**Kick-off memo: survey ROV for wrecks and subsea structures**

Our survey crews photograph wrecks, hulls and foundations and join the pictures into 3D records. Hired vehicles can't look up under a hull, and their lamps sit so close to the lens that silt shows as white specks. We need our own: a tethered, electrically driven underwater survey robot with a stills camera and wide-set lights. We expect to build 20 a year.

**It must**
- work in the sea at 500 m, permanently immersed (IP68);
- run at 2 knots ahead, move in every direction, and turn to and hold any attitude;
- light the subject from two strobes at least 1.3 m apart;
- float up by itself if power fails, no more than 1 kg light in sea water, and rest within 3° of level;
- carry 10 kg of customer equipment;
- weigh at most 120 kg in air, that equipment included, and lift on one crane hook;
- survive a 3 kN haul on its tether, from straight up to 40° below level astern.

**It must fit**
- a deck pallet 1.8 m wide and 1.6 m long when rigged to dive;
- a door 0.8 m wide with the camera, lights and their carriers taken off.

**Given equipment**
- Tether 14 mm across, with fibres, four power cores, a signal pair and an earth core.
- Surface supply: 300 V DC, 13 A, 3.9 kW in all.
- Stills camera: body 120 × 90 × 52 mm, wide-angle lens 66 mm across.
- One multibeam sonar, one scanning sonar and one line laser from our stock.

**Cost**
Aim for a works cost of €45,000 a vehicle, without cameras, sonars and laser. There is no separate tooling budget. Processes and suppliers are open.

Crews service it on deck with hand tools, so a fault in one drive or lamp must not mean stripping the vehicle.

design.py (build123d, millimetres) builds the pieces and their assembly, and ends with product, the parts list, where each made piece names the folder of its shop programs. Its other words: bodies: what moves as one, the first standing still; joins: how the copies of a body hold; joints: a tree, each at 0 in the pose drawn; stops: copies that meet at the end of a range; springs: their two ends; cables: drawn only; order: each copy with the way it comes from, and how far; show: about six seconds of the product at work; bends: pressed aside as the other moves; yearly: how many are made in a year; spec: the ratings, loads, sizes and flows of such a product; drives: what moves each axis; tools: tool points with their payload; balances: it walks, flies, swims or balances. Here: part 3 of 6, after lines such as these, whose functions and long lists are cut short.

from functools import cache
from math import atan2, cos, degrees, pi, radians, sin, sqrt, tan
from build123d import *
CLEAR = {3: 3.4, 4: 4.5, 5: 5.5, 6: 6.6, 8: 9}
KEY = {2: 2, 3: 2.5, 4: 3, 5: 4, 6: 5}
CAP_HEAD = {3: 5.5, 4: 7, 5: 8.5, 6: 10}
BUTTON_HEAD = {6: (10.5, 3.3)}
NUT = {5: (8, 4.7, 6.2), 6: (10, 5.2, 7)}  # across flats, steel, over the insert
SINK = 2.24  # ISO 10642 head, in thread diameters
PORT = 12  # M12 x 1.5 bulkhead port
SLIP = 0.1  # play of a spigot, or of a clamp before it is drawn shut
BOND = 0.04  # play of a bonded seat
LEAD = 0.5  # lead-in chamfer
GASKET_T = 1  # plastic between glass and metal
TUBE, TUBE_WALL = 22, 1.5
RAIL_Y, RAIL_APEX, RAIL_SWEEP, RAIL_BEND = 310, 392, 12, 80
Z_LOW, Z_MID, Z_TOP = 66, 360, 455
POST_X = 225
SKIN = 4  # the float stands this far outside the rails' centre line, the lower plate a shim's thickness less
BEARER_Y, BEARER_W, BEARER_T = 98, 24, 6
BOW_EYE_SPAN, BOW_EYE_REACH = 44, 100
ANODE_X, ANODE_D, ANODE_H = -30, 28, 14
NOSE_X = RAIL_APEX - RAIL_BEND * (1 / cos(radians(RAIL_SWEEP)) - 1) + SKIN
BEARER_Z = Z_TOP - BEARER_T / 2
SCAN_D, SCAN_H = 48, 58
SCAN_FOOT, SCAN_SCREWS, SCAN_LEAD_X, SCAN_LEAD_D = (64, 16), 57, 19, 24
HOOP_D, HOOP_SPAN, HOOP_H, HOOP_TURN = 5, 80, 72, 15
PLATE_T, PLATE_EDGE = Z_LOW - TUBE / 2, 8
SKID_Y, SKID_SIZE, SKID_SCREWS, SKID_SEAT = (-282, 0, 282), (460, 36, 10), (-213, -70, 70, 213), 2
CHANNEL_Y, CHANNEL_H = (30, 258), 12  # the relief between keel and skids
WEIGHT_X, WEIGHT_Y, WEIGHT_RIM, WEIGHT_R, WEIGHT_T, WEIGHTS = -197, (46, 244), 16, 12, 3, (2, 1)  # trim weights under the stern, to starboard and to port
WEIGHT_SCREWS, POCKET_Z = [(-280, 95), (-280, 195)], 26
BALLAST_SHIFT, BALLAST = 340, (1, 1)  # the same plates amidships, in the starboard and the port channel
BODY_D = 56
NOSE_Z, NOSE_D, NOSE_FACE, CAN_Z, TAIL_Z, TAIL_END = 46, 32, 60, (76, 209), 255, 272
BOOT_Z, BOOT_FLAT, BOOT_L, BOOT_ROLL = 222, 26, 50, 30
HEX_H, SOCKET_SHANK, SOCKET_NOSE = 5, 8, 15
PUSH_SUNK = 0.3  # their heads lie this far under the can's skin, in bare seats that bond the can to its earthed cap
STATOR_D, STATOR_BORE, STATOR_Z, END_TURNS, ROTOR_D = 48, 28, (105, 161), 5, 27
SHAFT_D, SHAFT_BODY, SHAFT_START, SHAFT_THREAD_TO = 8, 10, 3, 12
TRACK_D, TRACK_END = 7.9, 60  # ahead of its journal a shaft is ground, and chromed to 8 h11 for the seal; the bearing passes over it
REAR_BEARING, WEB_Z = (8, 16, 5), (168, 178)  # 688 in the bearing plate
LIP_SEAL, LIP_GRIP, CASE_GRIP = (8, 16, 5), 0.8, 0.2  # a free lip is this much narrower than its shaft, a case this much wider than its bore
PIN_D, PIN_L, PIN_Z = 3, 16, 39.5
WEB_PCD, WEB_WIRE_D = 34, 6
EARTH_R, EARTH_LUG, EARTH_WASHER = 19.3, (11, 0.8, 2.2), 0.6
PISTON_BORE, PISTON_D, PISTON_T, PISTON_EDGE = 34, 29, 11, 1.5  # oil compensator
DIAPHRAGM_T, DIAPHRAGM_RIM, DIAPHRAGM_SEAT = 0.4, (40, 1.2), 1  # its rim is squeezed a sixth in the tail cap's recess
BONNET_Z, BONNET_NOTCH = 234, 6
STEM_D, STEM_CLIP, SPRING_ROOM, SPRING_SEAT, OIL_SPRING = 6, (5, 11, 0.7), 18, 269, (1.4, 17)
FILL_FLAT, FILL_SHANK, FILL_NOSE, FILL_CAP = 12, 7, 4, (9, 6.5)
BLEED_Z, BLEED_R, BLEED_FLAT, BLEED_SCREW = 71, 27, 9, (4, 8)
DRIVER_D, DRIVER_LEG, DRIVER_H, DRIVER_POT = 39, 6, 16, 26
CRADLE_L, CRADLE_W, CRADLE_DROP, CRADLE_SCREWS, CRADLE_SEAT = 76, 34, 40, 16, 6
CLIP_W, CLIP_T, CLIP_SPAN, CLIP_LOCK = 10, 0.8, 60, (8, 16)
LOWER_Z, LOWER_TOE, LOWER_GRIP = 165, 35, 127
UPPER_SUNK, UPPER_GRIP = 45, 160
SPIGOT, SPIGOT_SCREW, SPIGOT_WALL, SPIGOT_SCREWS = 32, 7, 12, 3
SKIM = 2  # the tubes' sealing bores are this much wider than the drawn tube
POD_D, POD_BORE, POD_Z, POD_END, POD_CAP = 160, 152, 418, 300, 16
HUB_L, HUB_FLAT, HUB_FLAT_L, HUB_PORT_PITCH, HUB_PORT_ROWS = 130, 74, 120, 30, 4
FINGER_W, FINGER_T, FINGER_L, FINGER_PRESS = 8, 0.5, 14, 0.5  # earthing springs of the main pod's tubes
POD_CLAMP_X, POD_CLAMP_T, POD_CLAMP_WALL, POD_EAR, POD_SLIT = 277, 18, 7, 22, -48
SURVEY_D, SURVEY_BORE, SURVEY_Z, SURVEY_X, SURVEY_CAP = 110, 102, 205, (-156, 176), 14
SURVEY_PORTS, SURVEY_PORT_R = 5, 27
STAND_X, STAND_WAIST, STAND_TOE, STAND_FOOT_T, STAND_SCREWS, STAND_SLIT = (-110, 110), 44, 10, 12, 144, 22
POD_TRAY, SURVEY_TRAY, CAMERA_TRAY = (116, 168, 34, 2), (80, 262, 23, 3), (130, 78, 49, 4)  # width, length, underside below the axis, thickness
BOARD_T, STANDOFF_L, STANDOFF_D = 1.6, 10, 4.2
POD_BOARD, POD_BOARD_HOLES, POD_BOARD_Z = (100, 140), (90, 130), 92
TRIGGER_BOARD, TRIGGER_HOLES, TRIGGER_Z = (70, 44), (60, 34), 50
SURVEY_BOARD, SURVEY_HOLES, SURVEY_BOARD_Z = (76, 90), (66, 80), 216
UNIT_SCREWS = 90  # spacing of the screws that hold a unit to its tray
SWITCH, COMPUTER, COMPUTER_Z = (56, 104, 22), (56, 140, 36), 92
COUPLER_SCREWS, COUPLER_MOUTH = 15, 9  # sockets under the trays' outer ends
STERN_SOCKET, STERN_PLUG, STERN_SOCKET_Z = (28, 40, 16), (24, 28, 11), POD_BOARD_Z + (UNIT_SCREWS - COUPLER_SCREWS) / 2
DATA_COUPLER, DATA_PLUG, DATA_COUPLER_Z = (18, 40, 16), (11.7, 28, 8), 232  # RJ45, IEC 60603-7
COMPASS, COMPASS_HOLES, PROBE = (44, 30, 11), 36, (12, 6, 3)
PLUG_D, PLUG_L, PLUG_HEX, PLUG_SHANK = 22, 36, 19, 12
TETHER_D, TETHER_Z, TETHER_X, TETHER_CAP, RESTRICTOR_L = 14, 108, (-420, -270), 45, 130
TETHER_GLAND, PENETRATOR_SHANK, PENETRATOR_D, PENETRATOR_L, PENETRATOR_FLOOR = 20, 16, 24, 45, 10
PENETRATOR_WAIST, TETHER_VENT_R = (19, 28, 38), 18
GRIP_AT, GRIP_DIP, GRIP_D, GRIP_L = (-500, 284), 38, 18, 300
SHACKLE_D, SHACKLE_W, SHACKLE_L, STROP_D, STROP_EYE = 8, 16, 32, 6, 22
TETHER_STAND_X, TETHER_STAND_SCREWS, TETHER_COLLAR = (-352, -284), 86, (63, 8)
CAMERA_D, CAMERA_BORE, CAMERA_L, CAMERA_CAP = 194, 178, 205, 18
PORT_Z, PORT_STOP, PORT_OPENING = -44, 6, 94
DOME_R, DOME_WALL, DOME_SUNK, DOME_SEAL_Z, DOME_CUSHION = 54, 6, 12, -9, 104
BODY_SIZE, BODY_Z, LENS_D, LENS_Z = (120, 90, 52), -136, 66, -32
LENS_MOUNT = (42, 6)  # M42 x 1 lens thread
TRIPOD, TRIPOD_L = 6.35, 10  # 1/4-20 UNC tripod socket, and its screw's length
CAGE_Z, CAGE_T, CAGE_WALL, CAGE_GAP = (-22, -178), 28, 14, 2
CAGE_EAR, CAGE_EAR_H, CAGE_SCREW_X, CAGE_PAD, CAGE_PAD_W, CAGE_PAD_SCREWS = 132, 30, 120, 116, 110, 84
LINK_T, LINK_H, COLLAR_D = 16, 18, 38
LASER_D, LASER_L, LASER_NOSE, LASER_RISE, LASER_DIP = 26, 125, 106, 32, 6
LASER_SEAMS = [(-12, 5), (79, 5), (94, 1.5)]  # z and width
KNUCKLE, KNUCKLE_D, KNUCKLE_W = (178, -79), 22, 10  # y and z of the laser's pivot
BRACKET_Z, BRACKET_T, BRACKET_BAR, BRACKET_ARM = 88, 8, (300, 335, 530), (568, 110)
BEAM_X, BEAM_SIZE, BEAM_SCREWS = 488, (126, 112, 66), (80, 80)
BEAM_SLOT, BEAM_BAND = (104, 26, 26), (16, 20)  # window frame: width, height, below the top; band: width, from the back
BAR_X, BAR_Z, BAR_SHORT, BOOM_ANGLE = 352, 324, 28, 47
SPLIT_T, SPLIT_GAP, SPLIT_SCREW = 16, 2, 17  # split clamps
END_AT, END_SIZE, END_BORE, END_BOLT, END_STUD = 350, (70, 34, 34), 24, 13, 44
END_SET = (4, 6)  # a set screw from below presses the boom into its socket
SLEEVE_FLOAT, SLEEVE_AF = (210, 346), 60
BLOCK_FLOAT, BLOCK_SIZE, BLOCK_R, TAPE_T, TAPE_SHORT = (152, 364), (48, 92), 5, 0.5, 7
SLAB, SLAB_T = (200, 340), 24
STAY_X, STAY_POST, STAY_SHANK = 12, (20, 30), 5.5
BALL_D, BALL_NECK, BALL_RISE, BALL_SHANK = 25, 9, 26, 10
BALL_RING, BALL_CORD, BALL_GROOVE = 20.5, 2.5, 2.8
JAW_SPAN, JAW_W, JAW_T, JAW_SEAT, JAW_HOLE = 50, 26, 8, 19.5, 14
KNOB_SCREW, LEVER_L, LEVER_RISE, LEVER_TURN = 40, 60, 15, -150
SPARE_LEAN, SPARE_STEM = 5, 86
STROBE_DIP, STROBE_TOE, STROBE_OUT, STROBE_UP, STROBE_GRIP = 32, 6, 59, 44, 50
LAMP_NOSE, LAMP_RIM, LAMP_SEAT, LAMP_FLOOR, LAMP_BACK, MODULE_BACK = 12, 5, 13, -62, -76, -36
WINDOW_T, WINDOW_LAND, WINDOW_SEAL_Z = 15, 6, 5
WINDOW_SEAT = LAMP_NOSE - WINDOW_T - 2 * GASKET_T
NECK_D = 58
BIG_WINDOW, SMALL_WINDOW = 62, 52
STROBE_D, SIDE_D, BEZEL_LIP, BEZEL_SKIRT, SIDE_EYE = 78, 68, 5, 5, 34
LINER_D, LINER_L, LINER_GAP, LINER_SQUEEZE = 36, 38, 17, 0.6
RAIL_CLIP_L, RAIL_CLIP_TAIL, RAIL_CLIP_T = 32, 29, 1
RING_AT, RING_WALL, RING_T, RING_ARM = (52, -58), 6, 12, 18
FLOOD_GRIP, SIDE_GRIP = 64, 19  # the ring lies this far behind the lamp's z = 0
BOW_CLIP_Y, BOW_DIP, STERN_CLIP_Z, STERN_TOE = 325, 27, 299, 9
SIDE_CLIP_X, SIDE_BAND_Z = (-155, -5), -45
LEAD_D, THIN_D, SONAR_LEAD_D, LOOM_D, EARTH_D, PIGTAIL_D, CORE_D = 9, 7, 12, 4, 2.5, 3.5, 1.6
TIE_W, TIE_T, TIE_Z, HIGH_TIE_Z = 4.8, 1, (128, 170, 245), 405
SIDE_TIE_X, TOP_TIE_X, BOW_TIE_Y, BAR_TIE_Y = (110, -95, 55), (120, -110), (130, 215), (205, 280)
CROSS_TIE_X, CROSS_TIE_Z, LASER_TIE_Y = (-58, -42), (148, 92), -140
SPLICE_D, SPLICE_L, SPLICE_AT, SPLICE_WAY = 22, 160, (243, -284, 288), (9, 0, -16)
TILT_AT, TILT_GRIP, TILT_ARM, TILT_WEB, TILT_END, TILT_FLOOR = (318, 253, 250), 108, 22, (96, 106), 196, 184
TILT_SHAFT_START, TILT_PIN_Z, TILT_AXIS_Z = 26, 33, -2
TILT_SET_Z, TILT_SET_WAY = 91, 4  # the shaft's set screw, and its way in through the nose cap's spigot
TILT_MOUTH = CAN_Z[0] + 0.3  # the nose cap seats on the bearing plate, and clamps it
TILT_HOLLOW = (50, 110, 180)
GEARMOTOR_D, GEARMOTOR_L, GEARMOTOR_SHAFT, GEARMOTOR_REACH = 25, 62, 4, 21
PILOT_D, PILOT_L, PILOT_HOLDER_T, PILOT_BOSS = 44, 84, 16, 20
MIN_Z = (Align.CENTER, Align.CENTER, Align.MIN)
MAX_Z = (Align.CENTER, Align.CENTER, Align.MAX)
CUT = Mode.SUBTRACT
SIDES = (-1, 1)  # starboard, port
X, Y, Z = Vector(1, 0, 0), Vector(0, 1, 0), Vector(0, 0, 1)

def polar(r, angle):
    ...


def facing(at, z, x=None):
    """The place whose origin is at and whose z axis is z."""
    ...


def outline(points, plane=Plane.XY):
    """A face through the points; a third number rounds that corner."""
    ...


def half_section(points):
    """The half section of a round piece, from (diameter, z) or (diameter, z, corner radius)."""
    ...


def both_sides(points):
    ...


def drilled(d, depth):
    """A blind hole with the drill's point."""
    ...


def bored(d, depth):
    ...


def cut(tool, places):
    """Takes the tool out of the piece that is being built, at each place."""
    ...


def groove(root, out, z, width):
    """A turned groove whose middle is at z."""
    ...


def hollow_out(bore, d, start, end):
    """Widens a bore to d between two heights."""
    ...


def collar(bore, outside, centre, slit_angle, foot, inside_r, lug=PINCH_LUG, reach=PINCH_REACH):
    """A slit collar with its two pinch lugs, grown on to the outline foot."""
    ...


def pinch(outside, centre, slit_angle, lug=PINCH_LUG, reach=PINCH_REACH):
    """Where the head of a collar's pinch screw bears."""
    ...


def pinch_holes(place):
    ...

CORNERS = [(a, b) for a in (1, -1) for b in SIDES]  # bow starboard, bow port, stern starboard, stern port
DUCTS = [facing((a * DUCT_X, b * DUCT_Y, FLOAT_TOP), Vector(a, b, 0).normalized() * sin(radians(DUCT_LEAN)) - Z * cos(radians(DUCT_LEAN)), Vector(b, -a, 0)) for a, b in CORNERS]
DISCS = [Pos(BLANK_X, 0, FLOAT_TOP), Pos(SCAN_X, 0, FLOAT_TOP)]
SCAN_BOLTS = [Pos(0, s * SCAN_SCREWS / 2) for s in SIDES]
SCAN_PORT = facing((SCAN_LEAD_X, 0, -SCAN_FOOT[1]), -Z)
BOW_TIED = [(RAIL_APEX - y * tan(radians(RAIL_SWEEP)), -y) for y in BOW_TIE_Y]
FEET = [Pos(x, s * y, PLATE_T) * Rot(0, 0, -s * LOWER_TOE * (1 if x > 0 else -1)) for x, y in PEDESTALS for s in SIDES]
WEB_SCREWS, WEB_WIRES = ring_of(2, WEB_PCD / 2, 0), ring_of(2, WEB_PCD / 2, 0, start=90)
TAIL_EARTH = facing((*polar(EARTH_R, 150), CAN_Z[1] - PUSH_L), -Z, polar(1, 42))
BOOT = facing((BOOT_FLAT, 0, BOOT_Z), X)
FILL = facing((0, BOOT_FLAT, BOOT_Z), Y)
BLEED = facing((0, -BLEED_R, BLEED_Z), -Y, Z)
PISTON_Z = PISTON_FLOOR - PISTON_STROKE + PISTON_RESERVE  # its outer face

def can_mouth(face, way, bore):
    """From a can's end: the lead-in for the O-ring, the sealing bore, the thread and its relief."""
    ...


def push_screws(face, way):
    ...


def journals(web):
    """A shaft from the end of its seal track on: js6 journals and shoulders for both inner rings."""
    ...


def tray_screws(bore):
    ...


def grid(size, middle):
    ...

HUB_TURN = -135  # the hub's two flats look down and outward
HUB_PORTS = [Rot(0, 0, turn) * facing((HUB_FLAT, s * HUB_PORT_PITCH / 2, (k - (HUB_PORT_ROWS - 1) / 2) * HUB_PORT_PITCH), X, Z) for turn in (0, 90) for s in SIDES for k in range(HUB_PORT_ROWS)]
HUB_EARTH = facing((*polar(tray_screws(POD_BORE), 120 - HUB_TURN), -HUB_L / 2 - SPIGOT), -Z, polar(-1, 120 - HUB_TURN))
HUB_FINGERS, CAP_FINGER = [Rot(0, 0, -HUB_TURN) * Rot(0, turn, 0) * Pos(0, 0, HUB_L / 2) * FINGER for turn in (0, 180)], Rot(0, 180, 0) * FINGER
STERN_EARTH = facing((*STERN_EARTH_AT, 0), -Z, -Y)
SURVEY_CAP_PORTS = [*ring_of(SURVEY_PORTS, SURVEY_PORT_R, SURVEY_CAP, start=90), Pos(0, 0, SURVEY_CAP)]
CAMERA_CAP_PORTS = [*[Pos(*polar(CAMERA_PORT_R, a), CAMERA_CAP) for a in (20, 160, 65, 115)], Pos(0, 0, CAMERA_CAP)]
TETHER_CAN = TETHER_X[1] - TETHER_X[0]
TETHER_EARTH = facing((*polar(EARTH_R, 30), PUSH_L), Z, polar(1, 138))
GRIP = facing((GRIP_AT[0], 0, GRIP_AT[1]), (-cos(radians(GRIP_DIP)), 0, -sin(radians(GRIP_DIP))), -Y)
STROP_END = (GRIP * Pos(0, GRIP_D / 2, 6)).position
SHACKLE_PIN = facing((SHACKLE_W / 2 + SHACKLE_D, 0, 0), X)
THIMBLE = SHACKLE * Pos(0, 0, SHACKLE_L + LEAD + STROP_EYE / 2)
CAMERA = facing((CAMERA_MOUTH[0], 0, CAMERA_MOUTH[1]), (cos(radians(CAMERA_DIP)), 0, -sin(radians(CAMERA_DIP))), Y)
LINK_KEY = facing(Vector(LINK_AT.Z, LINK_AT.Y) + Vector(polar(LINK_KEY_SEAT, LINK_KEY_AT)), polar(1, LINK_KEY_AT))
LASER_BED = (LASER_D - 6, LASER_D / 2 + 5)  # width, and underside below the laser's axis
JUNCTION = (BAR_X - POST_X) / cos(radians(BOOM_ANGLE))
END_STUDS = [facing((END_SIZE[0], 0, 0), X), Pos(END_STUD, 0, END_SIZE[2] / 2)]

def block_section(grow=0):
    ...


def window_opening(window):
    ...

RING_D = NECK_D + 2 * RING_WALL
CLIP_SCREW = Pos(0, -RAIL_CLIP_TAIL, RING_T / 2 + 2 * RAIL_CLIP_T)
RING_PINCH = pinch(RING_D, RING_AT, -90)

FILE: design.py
def make_lamp_ring():
    """The carrying tube runs along x through the origin."""
    with BuildPart() as ring:
        with BuildSketch(mode=Mode.PRIVATE) as arm:
            SlotCenterPoint(((RING_AT[0] - 10) / 2, (RING_AT[1] - RAIL_CLIP_TAIL) / 2), (0, -RAIL_CLIP_TAIL), RING_ARM)
        extrude(collar(NECK_D, RING_D, RING_AT, -90, arm.sketch, 2.5), RING_T / 2, both=True)
        cut(bored(6, RING_T), [Pos(0, -RAIL_CLIP_TAIL, RING_T / 2)])
        pinch_holes(RING_PINCH)
    return ring.part


# ================================================================ pilot camera tilt: the thruster's nose cap and bearings on a short can
PILOT_RING = PILOT_D + 2 * RING_WALL
PILOT_PINCH = pinch(PILOT_RING, (0, 0), 180)
TILT_SET = facing((0, SHAFT_BODY / 2, TILT_SET_Z), Y)
TILT_BAR = (BAR_X - TILT_AT[0], TILT_AT[2] - BAR_Z)  # the crossbar's axis, seen from the can's; y points down
TILT_PINCHES = [pinch(COLLAR_D, TILT_BAR, 0), pinch(RING_D, (0, 0), 0)]


def make_tilt_bracket():
    with BuildPart() as bracket:
        with BuildSketch(mode=Mode.PRIVATE) as arm:
            SlotCenterPoint(Vector(TILT_BAR) / 2, (0, 0), TILT_ARM)
        on_bar = collar(TUBE, COLLAR_D, TILT_BAR, 0, arm.sketch, 2.5)
        extrude(collar(NECK_D, RING_D, (0, 0), 0, on_bar, 2.5), RING_T / 2, both=True)
        for place in TILT_PINCHES:
            pinch_holes(place)
    return bracket.part


def make_seal_backup_ring():
    """The tilt can is dry, so its seal bears the sea's 50 bar; this ring closes the gap behind it."""
    bore, outside, width = LIP_SEAL
    with BuildPart() as ring:
        Cylinder((outside - SLIP) / 2, width, align=MIN_Z)
        Hole((bore + SLIP) / 2)
    return ring.part


def make_tilt_can():
    inside = [*can_mouth(TILT_MOUTH, 1, STATOR_D), (STATOR_D, TILT_WEB[1]), (STATOR_D - 4, TILT_WEB[1]), (STATOR_D - 4, TILT_FLOOR), (PORT, TILT_FLOOR), (PORT, TILT_END)]
    with BuildPart() as can:
        revolve(half_section([(NECK_D, TILT_MOUTH), *inside, (NECK_D, TILT_END, 4)]), Axis.Z)
        hollow_out(STATOR_D - 4, *TILT_HOLLOW)
    return can.part


def make_tilt_shaft():
    with BuildPart() as shaft:
        revolve(half_section([(0, TILT_SHAFT_START), (TRACK_D - 2, TILT_SHAFT_START), (TRACK_D, TILT_SHAFT_START + 1.5), *journals(TILT_WEB[0])]), Axis.Z)
        cut(drilled(GEARMOTOR_SHAFT + SLIP, GEARMOTOR_REACH - 3), [Pos(0, 0, TILT_WEB[0] + REAR_BEARING[2])])
        cut(bored(PIN_D, SHAFT_D), [facing((SHAFT_D / 2, 0, TILT_PIN_Z), X)])
        cut(bored(3, SHAFT_BODY / 2), [TILT_SET])
    return shaft.part


def make_pilot_holder():
    """The camera's axis is z; the tilt shaft enters along x."""
    end = NOSE_Z - 3 - TILT_AXIS_Z
    with BuildPart() as holder:
        boss = outline([(0, -PILOT_BOSS / 2), (end, -PILOT_BOSS / 2, 2), (end, PILOT_BOSS / 2, 2), (0, PILOT_BOSS / 2)])
        extrude(collar(PILOT_D, PILOT_RING, (0, 0), 180, boss, 2.5), PILOT_HOLDER_T / 2, both=True)
        cut(drilled(SHAFT_D, end + TILT_AXIS_Z - TILT_SHAFT_START + LEAD), [facing((end, 0, 0), X)])
        cut(bored(PIN_D + SLIP, PILOT_HOLDER_T), [Pos(TILT_PIN_Z - TILT_AXIS_Z, 0, PILOT_HOLDER_T / 2)])
        pinch_holes(PILOT_PINCH)
    return holder.part


# ================================================================ bought parts, to their catalogue sizes
def shank(m, length, start=0):
    tip = min(0.6, 0.12 * m)
    return [(0, -length), (m - 2 * tip, -length), (m, tip - length), (m, -start)]


def socket_head(points, key, top, depth):
    with BuildPart() as screw:
        revolve(half_section(points), Axis.Z)
        with BuildSketch(Plane.XY.offset(top)):
            RegularPolygon(key / 2, 6, major_radius=False)
        extrude(amount=-depth, mode=CUT)
    return screw.part


@cache
def cap_screw(m, length):
    d = CAP_HEAD[m]
    return socket_head([*shank(m, length), (d, 0), (d, 0.9 * m), (0.9 * d, m), (0, m)], KEY[m], m, 0.55 * m)


@cache
def sunk_screw(m, length):
    return socket_head([*shank(m, length, (SINK - 1) * m / 2), (SINK * m, 0), (0, 0)], KEY[m - 1], 0, 0.44 * m)


@cache
def button_screw(m, length):
    d, high = BUTTON_HEAD[m]
    return socket_head([*shank(m, length), (d, 0), (d, 0.15 * high), (0.9 * d, 0.4 * high), (0.7 * d, 0.75 * high), (0.45 * d, high), (0, high)], KEY[m - 1], high, 0.6 * high)


def make_set_screw():
    return socket_head([*shank(3, 3), (0, 0)], 1.5, 0, 1.5)


def make_end_set_screw():
    return socket_head([*shank(*END_SET), (0, 0)], 2, 0, 2.5)


@cache
def lock_nut(m):
    flats, steel, high = NUT[m]
    with BuildPart() as nut:
        with BuildSketch():
            RegularPolygon(flats / 2, 6, major_radius=False)
        extrude(amount=steel)
        Cylinder(0.46 * flats, high, align=MIN_Z)
        Hole(m / 2)
    return nut.part


def turned(points):
    with BuildPart() as part:
        revolve(half_section(points), Axis.Z)
    return part.part


def sleeve(bore, outside, start, end):
    return turned([(bore, start), (outside, start), (outside, end), (bore, end)])


def inner_ring(bearing):
    bore, outside, width = bearing
    return sleeve(bore, bore + 0.32 * (outside - bore), 0, width)


def outer_ring(bearing):
    bore, outside, width = bearing
    return sleeve(bore + 0.32 * (outside - bore) + 0.5, outside, 0, width)


def o_ring(bore, cord):
    with BuildPart() as ring:
        Torus((bore + cord) / 2, cord / 2)
    return ring.part


def make_lip_seal():
    bore, outside, width = LIP_SEAL
    case = outside + CASE_GRIP
    return turned([(case, 0), (case, width), (outside - 2, width), (outside - 2, 1.4), (bore + 2.6, 1.4), (bore + 2.6, width - 0.6), (bore - LIP_GRIP, width - 1.2), (bore + 1, 0)])


def make_swivel_seal():
    """A cup whose two lips are spread by the sea."""
    bore, outside, width = LIP_SEAL
    return turned([(outside, 0), (outside + LIP_GRIP, width - 1), (outside - 2, width), (outside - 3, 2.5), (bore + 3, 2.5), (bore + 2, width), (bore - LIP_GRIP, width - 1), (bore, 0)])


def make_wire_bush():
    length = WEB_Z[1] - WEB_Z[0]
    return turned([(LOOM_D + 0.6, -length), (WEB_WIRE_D, -length), (WEB_WIRE_D, 0), (WEB_WIRE_D + 2, 0), (WEB_WIRE_D + 2, 1), (LOOM_D + 0.6, 1)])


def dowel(length):
    return turned([(0, 0), (PIN_D - 0.6, 0), (PIN_D, 0.3), (PIN_D, length - 0.3), (PIN_D - 0.6, length), (0, length)])


def make_stator():
    (a, b), d = STATOR_Z, STATOR_D - BOND
    return turned([(STATOR_BORE, a), (STATOR_BORE + 2, a), (STATOR_BORE + 2, a - END_TURNS, 2), (d - 4, a - END_TURNS, 2), (d - 4, a), (d, a),
                   (d, b), (d - 4, b), (d - 4, b + END_TURNS, 2), (STATOR_BORE + 2, b + END_TURNS, 2), (STATOR_BORE + 2, b), (STATOR_BORE, b)])


def make_motor_driver():
    """It lies in the oil at the sea's pressure, so it has no part with a void: ceramic capacitors, a silicon oscillator, all potted under vacuum."""
    with BuildPart() as driver:
        with Locations(*WEB_SCREWS):
            Cylinder(2.5, DRIVER_LEG, align=MIN_Z)
        with Locations((0, 0, DRIVER_LEG)):
            Cylinder(DRIVER_D / 2, BOARD_T, align=MIN_Z)
            Cylinder(DRIVER_POT / 2, DRIVER_H - DRIVER_LEG, align=MIN_Z)
        cut(bored(CLEAR[3], DRIVER_H), [Pos(0, 0, DRIVER_H) * p for p in WEB_SCREWS])
    return driver.part


def bulkhead(points, flats=PLUG_HEX, thread=PORT, reach=PLUG_SHANK):
    """A fitting with a threaded shank and a hexagon."""
    with BuildPart() as fitting:
        revolve(half_section([(0, -reach), (thread, -reach), (thread, HEX_H), *points]), Axis.Z)
        with BuildSketch():
            RegularPolygon(flats / 2, 6, major_radius=False)
        extrude(amount=HEX_H)
    return fitting.part


def make_connector():
    with BuildPart() as connector:
        add(bulkhead([(15, 5), (15, 8), (PLUG_D - 2, 8), (PLUG_D, 9), (PLUG_D, 20), (PLUG_D - 2, 22), (PLUG_D - 2, PLUG_L, 3), (0, PLUG_L)]))
        with BuildSketch(Plane.XY.offset(10)):  # the locking sleeve's ribs
            with PolarLocations(PLUG_D / 2, 10):
                Rectangle(1.6, 2.5)
        extrude(amount=9, mode=CUT)
    return connector.part


def make_thruster_socket():
    return bulkhead([(PORT, SOCKET_NOSE), (0, SOCKET_NOSE)], 17, reach=SOCKET_SHANK)


def make_cable_boot():
    """The plug that is moulded on to the thruster's lead."""
    return turned([(0, SOCKET_NOSE), (PORT, SOCKET_NOSE), (PORT, HEX_H), (18, HEX_H), (17, 20), (11, BOOT_L), (0, BOOT_L)])


def make_fill_valve():
    return bulkhead([(6, HEX_H + FILL_NOSE), (0, HEX_H + FILL_NOSE)], 9, 6, FILL_SHANK)


def make_fill_cap():
    d, high = FILL_CAP
    return turned([(6, 0), (d, 0), (d, high, 1), (0, high), (0, FILL_NOSE + 1), (6, FILL_NOSE + 1)])


def make_bleed_screw():
    m, length = BLEED_SCREW
    return socket_head([*shank(m, length), (2 * m, 0), (2 * m, 3, 1), (0, 3)], KEY[m - 1], 3, 2)

def make_diaphragm():
    """As it stands with the thruster filled: its fold lies between piston and bonnet, and the oil fills it."""
    t, (rim, thick), crown = DIAPHRAGM_T, DIAPHRAGM_RIM, PISTON_Z - PISTON_T
    r = (PISTON_BORE - PISTON_D) / 4
    fold = (crown + BONNET_Z + PISTON_T) / 2 + r
    wet = [(0, crown), (PISTON_D, crown, PISTON_EDGE), (PISTON_D, fold, r - SLIP), (PISTON_BORE, fold, r - SLIP), (PISTON_BORE, BONNET_Z), (rim, BONNET_Z)]
    oiled = [(rim, BONNET_Z - thick), (PISTON_BORE - 2 * t, BONNET_Z - thick), (PISTON_BORE - 2 * t, fold - t, r - t - SLIP), (PISTON_D + 2 * t, fold - t, r - t - SLIP), (PISTON_D + 2 * t, crown - t, PISTON_EDGE + t), (0, crown - t)]
    return turned(wet + oiled)


def make_stem_clip():
    root, outside, thick = STEM_CLIP
    with BuildPart() as clip:
        add(sleeve(root, outside, 0, thick))
        Box(outside, 0.82 * root, thick, align=(Align.MIN, Align.CENTER, Align.MIN), mode=CUT)
    return clip.part


def coil(spring, length):
    wire, outside = spring
    return sleeve(outside - 2 * wire, outside, 0, length)


def ring_terminal(m):
    reach, thick, barrel = EARTH_LUG
    with BuildPart() as lug:
        with BuildSketch():
            Circle(m / 2 + 1.75)
            Rectangle(reach, 3, align=(Align.MIN, Align.CENTER))
            Circle((m + 0.2) / 2, mode=CUT)
        extrude(amount=thick)
        with Locations(facing((reach, 0, barrel), X)):
            Cylinder(2, 6, align=MAX_Z)
    return lug.part


def make_earth_finger():
    """It passes clear of the tube's sealing bore, and presses with 6 N on a bare track in the narrower bore behind it. x points outward."""
    crest, t = (POD_BORE - SKIM) / 2 + FINGER_PRESS - tray_screws(POD_BORE), FINGER_T
    back = [(crest - 3, 0), (crest, FINGER_L), (crest - 2, FINGER_L + 4)]
    with BuildPart() as finger:
        extrude(outline([(-FINGER_W / 2, 0), *back, *[(x - t, max(z, t)) for x, z in back[::-1]], (-FINGER_W / 2, t)], Plane.XZ), FINGER_W / 2, both=True)
        Hole(3.2 / 2)
    return finger.part


def make_vent_plug():
    return bulkhead([(15, 5), (15, 12, 1), (0, 12)])


def make_depth_sensor():
    return bulkhead([(17, 5), (17, 22, 1), (4, 22), (4, 16), (0, 16)])


def penetrator_barrel():
    """Its waist keys the bend restrictor."""
    d, start, end = PENETRATOR_WAIST
    return [(PENETRATOR_D, HEX_H), (PENETRATOR_D, start), (d, start), (d, end), (PENETRATOR_D, end), (PENETRATOR_D, PENETRATOR_L), (TETHER_D, PENETRATOR_L)]


def make_tether_penetrator():
    """The tether's jacket and aramid braid are potted in its barrel and end on its floor, which takes the sea's 770 N on the cable; only sealed pins and fibres go through."""
    return bulkhead([*penetrator_barrel(), (TETHER_D, PENETRATOR_FLOOR), (0, PENETRATOR_FLOOR)], 30, TETHER_GLAND, PENETRATOR_SHANK)


def make_bend_restrictor():
    """Moulded over the penetrator's barrel and the tether."""
    steps = [(d, 8 + (RESTRICTOR_L - 8) * k / 6 + z) for k in range(6) for d, z in ((40 - 3 * k, 0), (40 - 3 * k, 14), (30 - 2 * k, 14), (30 - 2 * k, (RESTRICTOR_L - 8) / 6))]
    return turned([(30, HEX_H), (30, 8), *steps, (TETHER_D, RESTRICTOR_L), *penetrator_barrel()[::-1]])


def make_shackle():
    """Its pin runs along x through the origin, and its bow hangs along z."""
    r = (SHACKLE_W + SHACKLE_D) / 2
    straight = SHACKLE_L + SHACKLE_D / 2 - r
    with BuildPart() as shackle:
        with BuildLine(Plane.XZ):
            Line((r, SHACKLE_D / 2), (r, straight))
            CenterArc((0, straight), r, 0, 180)
            Line((-r, straight), (-r, SHACKLE_D / 2))
        with BuildSketch(Plane((r, 0, SHACKLE_D / 2))):
            Circle(SHACKLE_D / 2 - LEAD)
        sweep()
        with GridLocations(2 * r, 0, 2, 1):
            Cylinder(SHACKLE_D + 1, SHACKLE_D, rotation=(0, 90, 0))
        cut(bored(SHACKLE_D, 2 * r + SHACKLE_D), [SHACKLE_PIN])
    return shackle.part


def make_shackle_pin():
    with BuildPart() as pin:
        revolve(half_section([*shank(SHACKLE_D, SHACKLE_W + 2 * SHACKLE_D), (13, 0), (13, 3), (0, 3)]), Axis.Z)
        Box(13, 4, 13, align=MIN_Z)
    return pin.part


def make_grip_thimble():
    with BuildPart() as thimble:
        Torus((STROP_EYE + STROP_D) / 2, STROP_D / 2, rotation=(0, 90, 0))
    return thimble.part


def make_cable_grip():
    """A braided sleeve along z that shrinks on the tether as it is pulled, and its strop, which is spliced round the thimble."""
    splice = (STROP_EYE + STROP_D) / 2
    with BuildPart() as grip:
        Cylinder(GRIP_D / 2, GRIP_L, align=MIN_Z)
        with Locations(GRIP.inverse() * THIMBLE * up(splice)):
            Cylinder(STROP_D / 2 - LEAD, (STROP_END - THIMBLE.position).length - splice, align=MIN_Z)
        cut(make_grip_thimble(), [GRIP.inverse() * THIMBLE])
        Cylinder(TETHER_D / 2, 2 * GRIP_L, mode=CUT)
    return grip.part


def strap(d, bed, under, width, thick, lock):
    """A band round a cylinder on the z axis and the bed below it."""
    with BuildPart() as band:
        a, corner = degrees(atan2(-under, bed / 2)), sqrt(under**2 + (bed / 2) ** 2)
        touch = polar(d / 2, a + degrees(atan2(sqrt(corner**2 - (d / 2) ** 2), d / 2)))
        with BuildSketch(mode=Mode.PRIVATE) as hull:
            with BuildLine():
                Polyline(touch, (bed / 2, -under), (-bed / 2, -under), (-touch[0], touch[1]))
                ThreePointArc((-touch[0], touch[1]), (0, d / 2), touch)
            make_face()
        with BuildSketch():
            add(hull.sketch)
            offset(amount=thick)
            with Locations((d / 2, 0)):
                RectangleRounded(*lock, 1, align=(Align.MIN, Align.CENTER))
            add(hull.sketch, mode=CUT)
        extrude(amount=width / 2, both=True)
    return band.part


def make_hose_clip():
    return strap(BODY_D, CRADLE_W, CRADLE_DROP, CLIP_W, CLIP_T, CLIP_LOCK)


def make_housing_clip():
    with BuildPart() as band:
        with BuildSketch():
            Circle(NECK_D / 2 + CLIP_T)
            with Locations((NECK_D / 2, 0)):
                RectangleRounded(*CLIP_LOCK, 1, align=(Align.MIN, Align.CENTER))
            Circle(NECK_D / 2, mode=CUT)
        extrude(amount=CLIP_W / 2, both=True)
    return band.part


def make_laser_tie():
    return strap(LASER_D, *LASER_BED, TIE_W, TIE_T, (5, 6))


def cable_tie(d, leads=1):
    """Round a frame tube, and the leads that lie along its -y side."""
    return strap(TUBE, leads * d, TUBE / 2 + TIE_T + d, TIE_W, TIE_T, (5, 6))


def make_cross_tie():
    """One loop round the tube, and one round a lead that crosses it."""
    with BuildPart() as tie:
        Cylinder(TUBE / 2 + TIE_T, TIE_W)
        with Locations(facing((0, -(TUBE + SONAR_LEAD_D) / 2 - TIE_T, 0), X)):
            Cylinder(SONAR_LEAD_D / 2 + TIE_T, TIE_W)
            Cylinder(SONAR_LEAD_D / 2, 2 * TIE_W, mode=CUT)
        with Locations((TUBE / 2, 0)):
            Box(5, 6, TIE_W, align=(Align.MIN, Align.CENTER, Align.CENTER))
        Hole(TUBE / 2)
    return tie.part


def make_clip_liner():
    with BuildPart() as liner:
        add(sleeve(TUBE - LINER_SQUEEZE, LINER_D + 2 * LINER_SQUEEZE, -LINER_L / 2, LINER_L / 2))
        Box(LINER_GAP, 2 * LINER_D, LINER_L, align=(Align.CENTER, Align.MAX, Align.CENTER), mode=CUT)
    return liner.part


def make_rail_clip():
    """Its tube runs along x; the two ends of its band lie beside the lamp ring."""
    with BuildPart() as clip:
        Cylinder(LINER_D / 2 + RAIL_CLIP_T, RAIL_CLIP_L, rotation=(0, 90, 0))
        with BuildSketch(Plane.XY.offset(RING_T / 2)):
            add(outline([(-13, -RAIL_CLIP_TAIL - 10, 6), (13, -RAIL_CLIP_TAIL - 10, 6), (RAIL_CLIP_L / 2 - 2, 0), (2 - RAIL_CLIP_L / 2, 0)]))
        extrude(amount=2 * RAIL_CLIP_T)
        Cylinder(LINER_D / 2, RAIL_CLIP_L, rotation=(0, 90, 0), mode=CUT)
        cut(bored(CLEAR[6], 2 * RAIL_CLIP_T), [CLIP_SCREW])
    return clip.part


def make_ball_stud():
    with BuildPart() as stud:
        add(bulkhead([(BALL_NECK, 5), (BALL_NECK, BALL_RISE), (0, BALL_RISE)], 16, 8, BALL_SHANK))
        with Locations((0, 0, BALL_RISE)):
            Sphere(BALL_D / 2)
        groove(BALL_RING, BALL_D + 1, BALL_RISE, BALL_GROOVE)
    return stud.part


def make_stay_post():
    d, length = STAY_POST
    return turned([*shank(6, STAY_SHANK), (d, 0), (d, length, 2), (8, length), (8, length - BALL_SHANK - 2), (0, length - BALL_SHANK - 2)])


def make_lamp_adapter():
    """A ball with a stem and the eye for a second lamp."""
    with BuildPart() as adapter:
        Sphere(BALL_D / 2)
        revolve(half_section([(0, 0), (BALL_NECK, 0), (BALL_NECK, 24), (13, 26), (13, SPARE_STEM - 14), (0, SPARE_STEM - 14)]), Axis.Z)
        with BuildSketch(Plane.XZ):
            with Locations((0, SPARE_STEM)):
                Circle(14)
                Rectangle(28, 17, align=(Align.CENTER, Align.MAX))
                Circle(8.4 / 2, mode=CUT)
        extrude(amount=7, both=True)
        groove(BALL_RING, BALL_D + 1, 0, BALL_GROOVE)
    return adapter.part


def knob_hub():
    return turned([*shank(6, KNOB_SCREW), (14, 0), (14, 12), (16, 12), (16, 32, 2), (0, 32)])


def make_t_knob():
    with BuildPart() as knob:
        add(knob_hub())
        with BuildSketch(Plane.XY.offset(14)):
            SlotOverall(46, 9)
        extrude(amount=16)
    return knob.part


def make_clamp_lever():
    with BuildPart() as lever:
        add(knob_hub())
        with BuildSketch(Plane(Pos(0, 0, 22) * Rot(0, -LEVER_RISE, 0))):
            SlotCenterPoint((LEVER_L / 2 - 2, 0), (1, 0), 10)
        extrude(amount=7)
    return lever.part


def octagon(flats):
    return RegularPolygon(flats / 2, 8, major_radius=False, rotation=22.5, mode=Mode.PRIVATE)


def make_sleeve_float():
    with BuildPart() as float_:
        with BuildSketch(Plane.YZ):
            add(octagon(SLEEVE_AF))
            Circle(TUBE / 2 + SLIP, mode=CUT)
        extrude(amount=SLEEVE_FLOAT[1] - SLEEVE_FLOAT[0])
    return float_.part


def make_tape_wrap():
    """Wound round the block, and round block and sleeve float together."""
    block = [BLOCK_FLOAT[0] + TAPE_SHORT, BLOCK_FLOAT[1] - TAPE_SHORT]
    side, top = SLEEVE_AF / 2, SLEEVE_AF / 2 + BLOCK_SIZE[1]
    edge = side * tan(radians(22.5))

    def both(grow):
        g = grow * tan(radians(22.5))
        return outline(both_sides([(edge + g, -side - grow), (side + grow, -edge - g), (side + grow, edge + g), (BLOCK_SIZE[0] / 2 + grow, side + 2 * BLOCK_R), (BLOCK_SIZE[0] / 2 + grow, top + grow, BLOCK_R + grow)]))

    with BuildPart() as tape:
        for start, end in ((block[0], SLEEVE_FLOAT[0]), (SLEEVE_FLOAT[1], block[1])):
            extrude(Plane.YZ.offset(start) * (block_section(TAPE_T) - block_section()), end - start, dir=X)
        extrude(Plane.YZ.offset(SLEEVE_FLOAT[0]) * (both(TAPE_T) - both(0)), SLEEVE_FLOAT[1] - SLEEVE_FLOAT[0], dir=X)
    return tape.part


def module_plate(window):
    return [(0, MODULE_BACK), (32, MODULE_BACK), (32, -LAMP_SEAT), (window_opening(window) - 0.4, -LAMP_SEAT), (window_opening(window) - 0.4, 3 - LAMP_SEAT)]


def led_module(window, emitters):
    """A metal-core LED plate with its driver behind it."""
    with BuildPart() as module:
        revolve(half_section([*module_plate(window), (0, 3 - LAMP_SEAT)]), Axis.Z)
        with BuildSketch(Plane.XY.offset(3 - LAMP_SEAT)):
            add(emitters)
        extrude(amount=1.5)
    return module.part


def make_flood_led():
    return led_module(BIG_WINDOW, [p * Rectangle(4, 4) for r, count in ((21, 14), (11, 6)) for p in PolarLocations(r, count)])


def make_strobe_led():
    return led_module(BIG_WINDOW, [*[p * Rectangle(32, 2.2) for p in GridLocations(0, 3, 1, 9)], *[p * Circle(2.5) for p in GridLocations(0, 38, 1, 2)]])


def make_side_led():
    return led_module(SMALL_WINDOW, [p * Rectangle(28, 4) for p in GridLocations(0, 7, 1, 3)])


def make_side_camera_module():
    front = WINDOW_SEAT - 1
    return turned([*module_plate(SMALL_WINDOW), (20, 3 - LAMP_SEAT), (20, front), (14, front), (12, front - 1), (0, front - 1)])


def window(d):
    """At 500 m the larger one is bent with 22 MPa."""
    with BuildPart() as pane:
        with Locations((0, 0, WINDOW_SEAT + GASKET_T)):
            Cylinder(d / 2, WINDOW_T, align=MIN_Z)
        chamfer(pane.edges().filter_by(GeomType.CIRCLE), LEAD)
    return pane.part


def window_gasket(d):
    return sleeve(window_opening(d), d, 0, GASKET_T)


def make_dome():
    """A plain hemisphere with a ground and chamfered edge."""
    with BuildPart() as dome:
        Sphere(DOME_R)
        Sphere(DOME_R - DOME_WALL, mode=CUT)
        split(bisect_by=Plane.XY)
        chamfer(dome.faces().sort_by(Axis.Z)[0].edges(), LEAD)
    return dome.part


def make_camera_body():
    with BuildPart() as body:
        Box(*BODY_SIZE)
        fillet(body.edges().filter_by(Axis.Z), 12)
        cut(bored(TRIPOD, 8), [facing((0, -BODY_SIZE[1] / 2, 0), -Y)])
        cut(bored(LENS_MOUNT[0], LENS_MOUNT[1] + 2), [Pos(0, 0, BODY_SIZE[2] / 2)])
    return body.part


def make_lens():
    length = LENS_Z - BODY_Z - BODY_SIZE[2] / 2
    return turned([(0, -LENS_MOUNT[1]), (LENS_MOUNT[0], -LENS_MOUNT[1]), (LENS_MOUNT[0], 0), (LENS_D - 8, 0), (LENS_D - 8, 10), (LENS_D, 12), (LENS_D, length), (LENS_D - 8, length), (LENS_D - 12, length - 3), (24, length + 2), (0, length + 3)])


def make_tripod_screw():
    return socket_head([*shank(TRIPOD, TRIPOD_L), (12, 0), (12, 3), (0, 3)], 4, 3, 2)


def unit(size, screws=UNIT_SCREWS):
    """A boxed unit with two M3 holes in the face that lies on z = 0."""
    with BuildPart() as box:
        with BuildSketch():
            RectangleRounded(*size[:2], 4)
        extrude(amount=size[2])
        cut(bored(3, 8), [facing((0, s * screws / 2, 0), -Z) for s in SIDES])
    return box.part


def plug_seat(size):
    """The floor of a coupler's socket, looking out of it."""
    return facing((0, size[1] / 2 - COUPLER_MOUTH, size[2] / 2), Y, X)


def coupler_plug(size):
    width, length, high = size
    with BuildPart() as plug:
        with BuildSketch():
            RectangleRounded(width, high, 1)
        extrude(amount=length)
    return plug.part


def coupler(size, plug):
    with BuildPart() as socket:
        add(unit(size, COUPLER_SCREWS))
        cut(coupler_plug(plug), [plug_seat(size)])
    return socket.part


def bolted_unit(size, holes):
    """A boxed unit that is screwed down through its corners or ends."""
    with BuildPart() as box:
        with BuildSketch():
            RectangleRounded(*size[:2], 3)
            with Locations(*[(p.position.X, p.position.Y) for p in holes]):
                Circle(CLEAR[3] / 2, mode=CUT)
        extrude(amount=-size[2])
    return box.part


def make_leak_probe():
    with BuildPart() as probe:
        Box(*PROBE, align=MIN_Z)
    return probe.part


def make_laser():
    with BuildPart() as laser:
        revolve(half_section([(0, LASER_NOSE - 3), (LASER_D - 6, LASER_NOSE - 3), (LASER_D - 6, LASER_NOSE), (LASER_D + 2, LASER_NOSE, 1), (LASER_D + 2, LASER_NOSE - 18), (LASER_D, LASER_NOSE - 18),
                              (LASER_D, LASER_NOSE - LASER_L), (PORT, LASER_NOSE - LASER_L), (PORT, LASER_NOSE - LASER_L + 15), (0, LASER_NOSE - LASER_L + 15)]), Axis.Z)
        for z, width in LASER_SEAMS:
            groove(LASER_D - 1, LASER_D + 3, z, width)
    return laser.part


def make_scanning_sonar():
    with BuildPart() as sonar:
        revolve(half_section([(0, -SCAN_FOOT[1]), (SCAN_FOOT[0], -SCAN_FOOT[1]), (SCAN_FOOT[0], 0), (SCAN_D, 0), (SCAN_D, SCAN_H, 9), (0, SCAN_H)]), Axis.Z)
        cut(bored(3, 10), SCAN_BOLTS)
        cut(bored(PORT, PLUG_SHANK + 2), [SCAN_PORT])
    return sonar.part


def beam_section(grow):
    _, width, high = BEAM_SIZE
    return outline(both_sides([(width / 2 - 14 + grow / 2, -high - grow, 6 + grow), (width / 2 + grow, -high / 2, 20 + grow), (width / 2 + grow, 0)]), Plane.YZ)


def make_multibeam_sonar():
    length, _, high = BEAM_SIZE
    with BuildPart() as sonar:
        extrude(beam_section(0), length / 2, both=True)
        with BuildSketch(Plane((length / 2, 0, 14 - high), x_dir=Y, z_dir=X)):
            with GridLocations(22, 0, 3, 1):
                RectangleRounded(16, 16, 2)
        extrude(amount=-4, mode=CUT)
        cut(bored(6, 14), [Pos(x, y) for x, y in grid(BEAM_SCREWS, 0)])
    return sonar.part


def make_sonar_bezel():
    width, high, _ = BEAM_SLOT
    with BuildPart() as frame:
        with BuildSketch(Plane.YZ):
            RectangleRounded(width, high, 9)
            RectangleRounded(width - 12, high - 14, 3, mode=CUT)
        extrude(amount=4)
    return frame.part


def make_sonar_bumper():
    with BuildPart() as band:
        extrude(beam_section(3) - beam_section(0), BEAM_BAND[0], dir=X)
    return band.part


def make_sonar_lashing():
    """Round the sonar's back and its bracket."""
    def both(grow):
        return beam_section(grow) + outline(both_sides([(BEAM_SIZE[1] / 2 + grow, 0), (BEAM_SIZE[1] / 2 + grow, BRACKET_T + grow, 1 + grow)]), Plane.YZ)

    with BuildPart() as lashing:
        extrude(both(TIE_T) - both(0), TIE_W / 2, both=True)
    return lashing.part


def anode(d, high, m):
    return turned([(CLEAR[m], 0), (d, 0), (d - 4, high, 2), (2 * m, high), (2 * m, high - m), (CLEAR[m], high - m)])


def make_gearmotor():
    with BuildPart() as motor:
        Cylinder(GEARMOTOR_D / 2, GEARMOTOR_L, align=MIN_Z)
        Cylinder(DRIVER_D / 2 + 1, 3, align=MIN_Z)
        cut(bored(CLEAR[3], 3), [Pos(0, 0, 3) * p for p in WEB_SCREWS])
        cut(bored(GEARMOTOR_SHAFT + SLIP, 8), [facing((0, 0, 0), -Z)])
    return motor.part


def make_gearmotor_shaft():
    with BuildPart() as shaft:
        with Locations((0, 0, 8)):
            Cylinder(GEARMOTOR_SHAFT / 2, GEARMOTOR_REACH + 8, align=MAX_Z)
        with Locations((0, GEARMOTOR_SHAFT / 2 - LEAD, -8)):
            Box(GEARMOTOR_SHAFT, 1, GEARMOTOR_REACH, align=(Align.CENTER, Align.MIN, Align.MAX), mode=CUT)
    return shaft.part


def make_pilot_camera():
    return turned([(0, -PILOT_L / 2), (PILOT_D, -PILOT_L / 2, 6), (PILOT_D, PILOT_L / 2, 2), (PILOT_D - 10, PILOT_L / 2), (PILOT_D - 14, PILOT_L / 2 - 3), (0, PILOT_L / 2 - 3)])


# ================================================================ where everything stands
def z_of(place):
    return Plane(place).z_dir


def each(frames, places):
    return [f * p for f in frames for p in places]


def up(z):
    return Pos(0, 0, z)


FLIP, OVER = Rot(180, 0, 0), Rot(0, 180, 0)

RAILS = [up(z) for z in (Z_LOW, Z_TOP)]
POSTS = [facing((a * POST_X, b * RAIL_Y, (Z_LOW + Z_TOP) / 2), X * b, Z) for a, b in CORNERS]  # their holes look inboard
SIDE_RAILS = [facing((0, s * RAIL_Y, Z_MID), -Z, X) for s in SIDES]
BEARERS = [Pos(0, s * BEARER_Y, Z_TOP) * Rot(90 - 90 * s, 0, 0) for s in SIDES]
GUSSETS = [up(Z_TOP) * turn for turn in (FLIP, Pos(), Rot(0, 0, 180), OVER)]
ANODES = [facing((ANODE_X, s * BEARER_Y, BEARER_Z), -Z) for s in SIDES]
BOW_EYE = facing((NOSE_X - SKIN - RAIL_BEND + sqrt((RAIL_BEND + TUBE / 2) ** 2 - ((BOW_EYE_SPAN - HOOP_D) / 2) ** 2), 0, Z_TOP), X, Y)
SKIDS = [Pos(0, y, SKID_SIZE[2]) * FLIP for y in SKID_Y]

# thrusters 1 to 4 lie on the lower plate, 5 to 8 in the float's ducts
LOWER_CRADLES = [foot * up(LOWER_Z - PLATE_T) for foot in FEET]
LOWER = [c * facing((-LOWER_GRIP, 0, 0), X, Y) for c in LOWER_CRADLES]
UPPER = [duct * up(UPPER_SUNK) for duct in DUCTS]
THRUSTERS = LOWER + UPPER
SADDLES = [t * facing((0, 0, UPPER_GRIP), Y, Z) for t in UPPER]
RIGHT_HANDED = [0, 3, 5, 6]
LEFT_HANDED = [k for k in range(8) if k not in RIGHT_HANDED]
TAILS = [t * Rot(0, 0, roll) for t, roll in zip(THRUSTERS, [-90 + BOOT_ROLL, -90 - BOOT_ROLL, -90 - BOOT_ROLL, -90 + BOOT_ROLL, 90, 90, 90, 90])]
BOOTS = each(TAILS, [BOOT])
STRAPPED = [*[t * up(LOWER_GRIP) for t in LOWER], *[t * up(UPPER_GRIP) for t in UPPER]]
TERMINATION = facing((TETHER_X[0], 0, TETHER_Z), X, Y)
TETHER_STANDS = [facing((x, 0, TETHER_Z), X, Y) for x in TETHER_STAND_X]
PENETRATOR = TERMINATION * up(-TETHER_CAP) * FLIP
LAYERS = [(x, z, s, k) for x, z, counts in ((0, POCKET_Z, WEIGHTS), (BALLAST_SHIFT, CHANNEL_H, BALLAST)) for s, count in zip(SIDES, counts) for k in range(count)]
WEIGHT_STACKS = [Pos(x, 0, z - k * WEIGHT_T) * (FLIP if s < 0 else up(-WEIGHT_T)) for x, z, s, k in LAYERS]
TAIL_SCREWS = each([*each(TAILS, push_screws(CAN_Z[1], -1)), *each([TERMINATION], push_screws(0, 1))], [up(-PUSH_SUNK)])
FILLS = each(TAILS, [FILL])

POD = facing((0, 0, POD_Z), X, Y)
HUB = POD * Rot(0, 0, HUB_TURN)
POD_HALVES = [POD, POD * OVER]
POD_TUBES = [half * up(HUB_L / 2) for half in POD_HALVES]
POD_CAPS = [half * up(POD_END) for half in POD_HALVES]
POD_TRAYS = [half * up(HUB_L / 2 + SPIGOT) for half in POD_HALVES]
POD_CLAMPS = [POD * up(s * POD_CLAMP_X) for s in (1, -1)]
POD_BOARDS = [t * facing((0, STANDOFF_L - POD_TRAY[2], POD_BOARD_Z), Y, -X) for t in POD_TRAYS]
SWITCH_AT = POD_TRAYS[0] * facing((0, -POD_TRAY[2], POD_BOARD_Z), -Y, X)
STERN_SOCKET_AT = POD_TRAYS[1] * facing((0, -POD_TRAY[2], STERN_SOCKET_Z), -Y, X)
STERN_PLUG_AT = STERN_SOCKET_AT * plug_seat(STERN_SOCKET)
SURVEY = facing((SURVEY_X[0], 0, SURVEY_Z), X, Y)
SURVEY_CAPS = [SURVEY * up(SURVEY_X[1] - SURVEY_X[0]), SURVEY * OVER]
SURVEY_TRAY_AT = SURVEY * up(SPIGOT)
COMPUTER_AT = SURVEY_TRAY_AT * facing((0, SURVEY_TRAY[3] - SURVEY_TRAY[2], COMPUTER_Z), Y, -X)
SURVEY_BOARD_AT = SURVEY_TRAY_AT * facing((0, STANDOFF_L - SURVEY_TRAY[2], SURVEY_BOARD_Z), Y, -X)
DATA_COUPLER_AT = SURVEY_TRAY_AT * facing((0, -SURVEY_TRAY[2], DATA_COUPLER_Z), -Y, X)
DATA_PLUG_AT = DATA_COUPLER_AT * plug_seat(DATA_COUPLER)
STANDS = [facing((x, 0, SURVEY_Z), X, Y) for x in STAND_X]

CAMERA_PORT = CAMERA * up(PORT_Z)
CAMERA_BACK = CAMERA * up(-CAMERA_L) * OVER
CAMERA_TRAY_AT = CAMERA * up(SPIGOT - CAMERA_L)
TRIGGER_AT = CAMERA_TRAY_AT * facing((0, CAMERA_TRAY[3] - CAMERA_TRAY[2] - STANDOFF_L, TRIGGER_Z), -Y, X)
CAGE_RINGS = [CAMERA * up(z) for z in CAGE_Z]
CAGE_PLATES = [CAMERA * Rot(0, 0, turn) * facing((0, CAGE_PAD, 0), Y, X) for turn in (0, 180)]
CAGE_BOLTS = each(CAGE_RINGS, [facing((s * CAGE_SCREW_X, CAGE_EAR_H, 0), Y) for s in SIDES])
LINK_BOLTS = [b * up(-2 * CAGE_EAR_H - LINK_H) * FLIP for b in CAGE_BOLTS[2:]]
LINKS = [CAMERA * facing((s * CAGE_SCREW_X, 0, 0), -X, Z) for s in SIDES]
LINK_KEYS = each(LINKS, [LINK_KEY])
LASER_PIVOT = CAMERA * Pos(0, *KNUCKLE)
LASER_HOLDER = LASER_PIVOT * Rot(LASER_DIP, 0, 0)
LASER = LASER_HOLDER * Pos(0, LASER_RISE, 0)
BEAM = Pos(BEAM_X, 0, BRACKET_Z)

BOOMS = [Pos(POST_X, s * RAIL_Y, BAR_Z) * Rot(0, 0, s * BOOM_ANGLE) for s in SIDES]
ROOTS = each(BOOMS, [Rot(90, 0, 0), Rot(-90, 0, 0)])
JUNCTIONS = [BOOMS[0] * Pos(JUNCTION, 0, 0), BOOMS[1] * Pos(JUNCTION, 0, 0) * FLIP]
BOOM_ENDS = [b * Pos(END_AT, 0, 0) for b in BOOMS]
TIP = END_AT + END_SIZE[0] + BALL_RISE
TIP_BALLS = [(b * Pos(TIP + JAW_SPAN, 0, 0)).position for b in BOOMS]
AIMS = [Plane(Pos(ball) * Rot(0, 0, s * STROBE_TOE) * Rot(0, STROBE_DIP, 0)) for s, ball in zip(SIDES, TIP_BALLS)]  # x is the strobe's beam
STROBE_CLAMPS = [aim.location * facing((0, s * STROBE_OUT, STROBE_UP), X * -s, Y * -s) for s, aim in zip(SIDES, AIMS)]
STROBES = [aim.location * facing((STROBE_GRIP / 2 + BEZEL_SKIRT + 10, s * STROBE_OUT, STROBE_UP), X, Y) for s, aim in zip(SIDES, AIMS)]
TIP_CLAMPS = [facing((b * Pos(TIP + JAW_SPAN / 2, 0, 0)).position, Plane(b).x_dir.cross(aim.z_dir) * s, Plane(b).x_dir) for s, b, aim in zip(SIDES, BOOMS, AIMS)]
SPARE_CLAMPS = [e * END_STUDS[1] * facing((0, 0, BALL_RISE + JAW_SPAN / 2), Y * -s, Z) for s, e in zip(SIDES, BOOM_ENDS)]
ADAPTERS = [e * END_STUDS[1] * up(BALL_RISE + JAW_SPAN) * Rot(s * SPARE_LEAN, 0, 90) for s, e in zip(SIDES, BOOM_ENDS)]
BALL_CLAMPS = TIP_CLAMPS + SPARE_CLAMPS
STAYS = [b * facing((JUNCTION + STAY_X, 0, -SPLIT_GAP / 2 - SPLIT_T), -Z) for b in BOOMS]
STAY_BALLS = each(STAYS, [up(STAY_POST[1])])
SLABS = [b * Pos(SLAB[0], -s * ((BLOCK_SIZE[0] + SLAB_T) / 2 + TAPE_T), (SLEEVE_AF + BLOCK_SIZE[1]) / 2 + BLOCK_R) for s, b in zip(SIDES, BOOMS)]


def mount(at, along, away, aim, grip):
    """A rail clip on a tube, and the lamp that its ring holds."""
    clip = facing(at, away.cross(along), along)
    return clip, facing((clip * Pos(*RING_AT)).position + aim * grip, aim, along)


BOW_AIM, BOW_TOP = Vector(cos(radians(BOW_DIP)), 0, -sin(radians(BOW_DIP))), Vector(sin(radians(BOW_DIP)), 0, cos(radians(BOW_DIP)))
MOUNTS = [*[mount((BAR_X, s * BOW_CLIP_Y, BAR_Z), Y * s, BOW_TOP, BOW_AIM, FLOOD_GRIP) for s in SIDES],
          *[mount((-POST_X, s * RAIL_Y, STERN_CLIP_Z), -Z, -Vector(polar(1, s * (90 - STERN_TOE))), Vector(polar(1, s * (180 - STERN_TOE))), FLOOD_GRIP) for s in SIDES],
          *[mount((x, s * RAIL_Y, Z_MID), X, -Z, Y * s, SIDE_GRIP) for x in SIDE_CLIP_X for s in SIDES]]
RINGS = [m[0] for m in MOUNTS]
RAIL_CLIPS = [ring * OVER if k in (1, 5, 7) else ring for k, ring in enumerate(RINGS)]  # to port their screws look outward too, except at the stern
FLOODS, SIDE_LAMPS, SIDE_CAMERAS = [m[1] for m in MOUNTS[:4]], [m[1] for m in MOUNTS[4:6]], [m[1] for m in MOUNTS[6:8]]
LAMPS = FLOODS + STROBES + SIDE_LAMPS + SIDE_CAMERAS
TILT = facing(TILT_AT, -Y, X)
TILT_BRACKET = TILT * up(TILT_GRIP) * FLIP
PILOT = TILT * facing((0, 0, TILT_AXIS_Z), X, Z)
DRIVES = [*THRUSTERS, TILT]
WEBS = [*[t * up(WEB_Z[1]) for t in TAILS], TILT * up(TILT_WEB[1])]
SEALS = up(NOSE_Z + LIP_SEAL[2] + 1)  # the back of a nose cap's inner seal
BLEEDS = each(DRIVES, [BLEED])
REAR_BEARINGS = [w * up(WEB_Z[0] - WEB_Z[1]) for w in WEBS]

SPLICE = facing(SPLICE_AT, SPLICE_WAY)


def tie_on(tube, at, along, toward):
    """A tie's tube and place; its leads lie on the side toward."""
    return tube, facing(at, along, Vector(along).cross(Vector(toward)))


POST_NAMES = ["Post-1", "Post-2", "Stern post-1", "Stern post-2"]
LOW_RAIL, TOP_RAIL = ([f"Rail half-{k}", f"Stern rail-{k}"] for k in (1, 2))  # bow half, stern half
POST_TIES = [[tie_on(POST_NAMES[k], (a * POST_X, b * RAIL_Y, z), Z, (1, -b * (a > 0), 0)) for z in TIE_Z] for k, (a, b) in enumerate(CORNERS)]

SIDE_TIES = [[tie_on(f"Side rail-{k + 1}", (x, s * RAIL_Y, Z_MID), X * s, (0, -s, 1)) for k, s in enumerate(SIDES)] for x in SIDE_TIE_X]
TOP_TIES = [[tie_on(TOP_RAIL[x < 0], (x, s * RAIL_Y, Z_TOP), X * s, (0, -s, -1)) for s in SIDES] for x in TOP_TIE_X]
HIGH_TIES = [tie_on(POST_NAMES[2 + k], (-POST_X, s * RAIL_Y, HIGH_TIE_Z), Z, (1, -s, 0)) for k, s in enumerate(SIDES)]
BOW_WAY = -Vector(polar(1, 90 - RAIL_SWEEP))
BOW_TIES = [tie_on(TOP_RAIL[0], (*p, Z_TOP), BOW_WAY, -Z) for p in BOW_TIED]
BAR_TIES = [[tie_on("Crossbar-1", (BAR_X, s * y, BAR_Z), Y, -Z) for y in BAR_TIE_Y] for s in SIDES]
SONAR_TIES = [[tie_on(f"Side rail-{k + 1}", (CROSS_TIE_X[0], s * RAIL_Y, Z_MID), X * -s, (0, -s, -1)), tie_on(f"Post-{k + 1}", (POST_X, s * RAIL_Y, CROSS_TIE_Z[k]), Z, Y * s)] for k, s in enumerate(SIDES)]
CAMERA_TIES = [tie_on(f"Side rail-{k + 1}", (CROSS_TIE_X[1], s * RAIL_Y, Z_MID), X * s, -Z) for k, s in enumerate(SIDES)]
LASER_TIE = tie_on("Crossbar-1", (BAR_X, LASER_TIE_Y, BAR_Z), Y, X)
TIES = {"Cable tie": [*POST_TIES[1], *POST_TIES[2], *POST_TIES[3], *BOW_TIES, *BAR_TIES[0], *BAR_TIES[1]], "Lead tie": [*SIDE_TIES[1], *SIDE_TIES[2], *TOP_TIES[0], *TOP_TIES[1], *HIGH_TIES],
        "Twin tie": [*POST_TIES[0], *SIDE_TIES[0]], "Cross tie": [*SONAR_TIES[0], *SONAR_TIES[1], *CAMERA_TIES, LASER_TIE]}

SPIGOTS = [*[t * FLIP for t in POD_TUBES], *POD_CAPS]
CONNECTORS = [*[HUB * p for p in HUB_PORTS], *each(SURVEY_CAPS, SURVEY_CAP_PORTS[:SURVEY_PORTS]), *[CAMERA_BACK * p for p in CAMERA_CAP_PORTS[:3]],
              *[lamp * up(LAMP_BACK) * FLIP for lamp in LAMPS], LASER * up(LASER_NOSE - LASER_L) * FLIP, TILT * up(TILT_END), TERMINATION * up(TETHER_CAN),
              SURVEY_CAPS[0] * SURVEY_CAP_PORTS[-1], CAMERA_BACK * CAMERA_CAP_PORTS[-1], DISCS[1] * SCAN_PORT]
EARTHS = [*each(TAILS, [TAIL_EARTH]), HUB * HUB_EARTH, TERMINATION * TETHER_EARTH, POD_CAPS[1] * STERN_EARTH]
FINGERS = [*each([HUB], HUB_FINGERS), POD_CAPS[0] * CAP_FINGER]
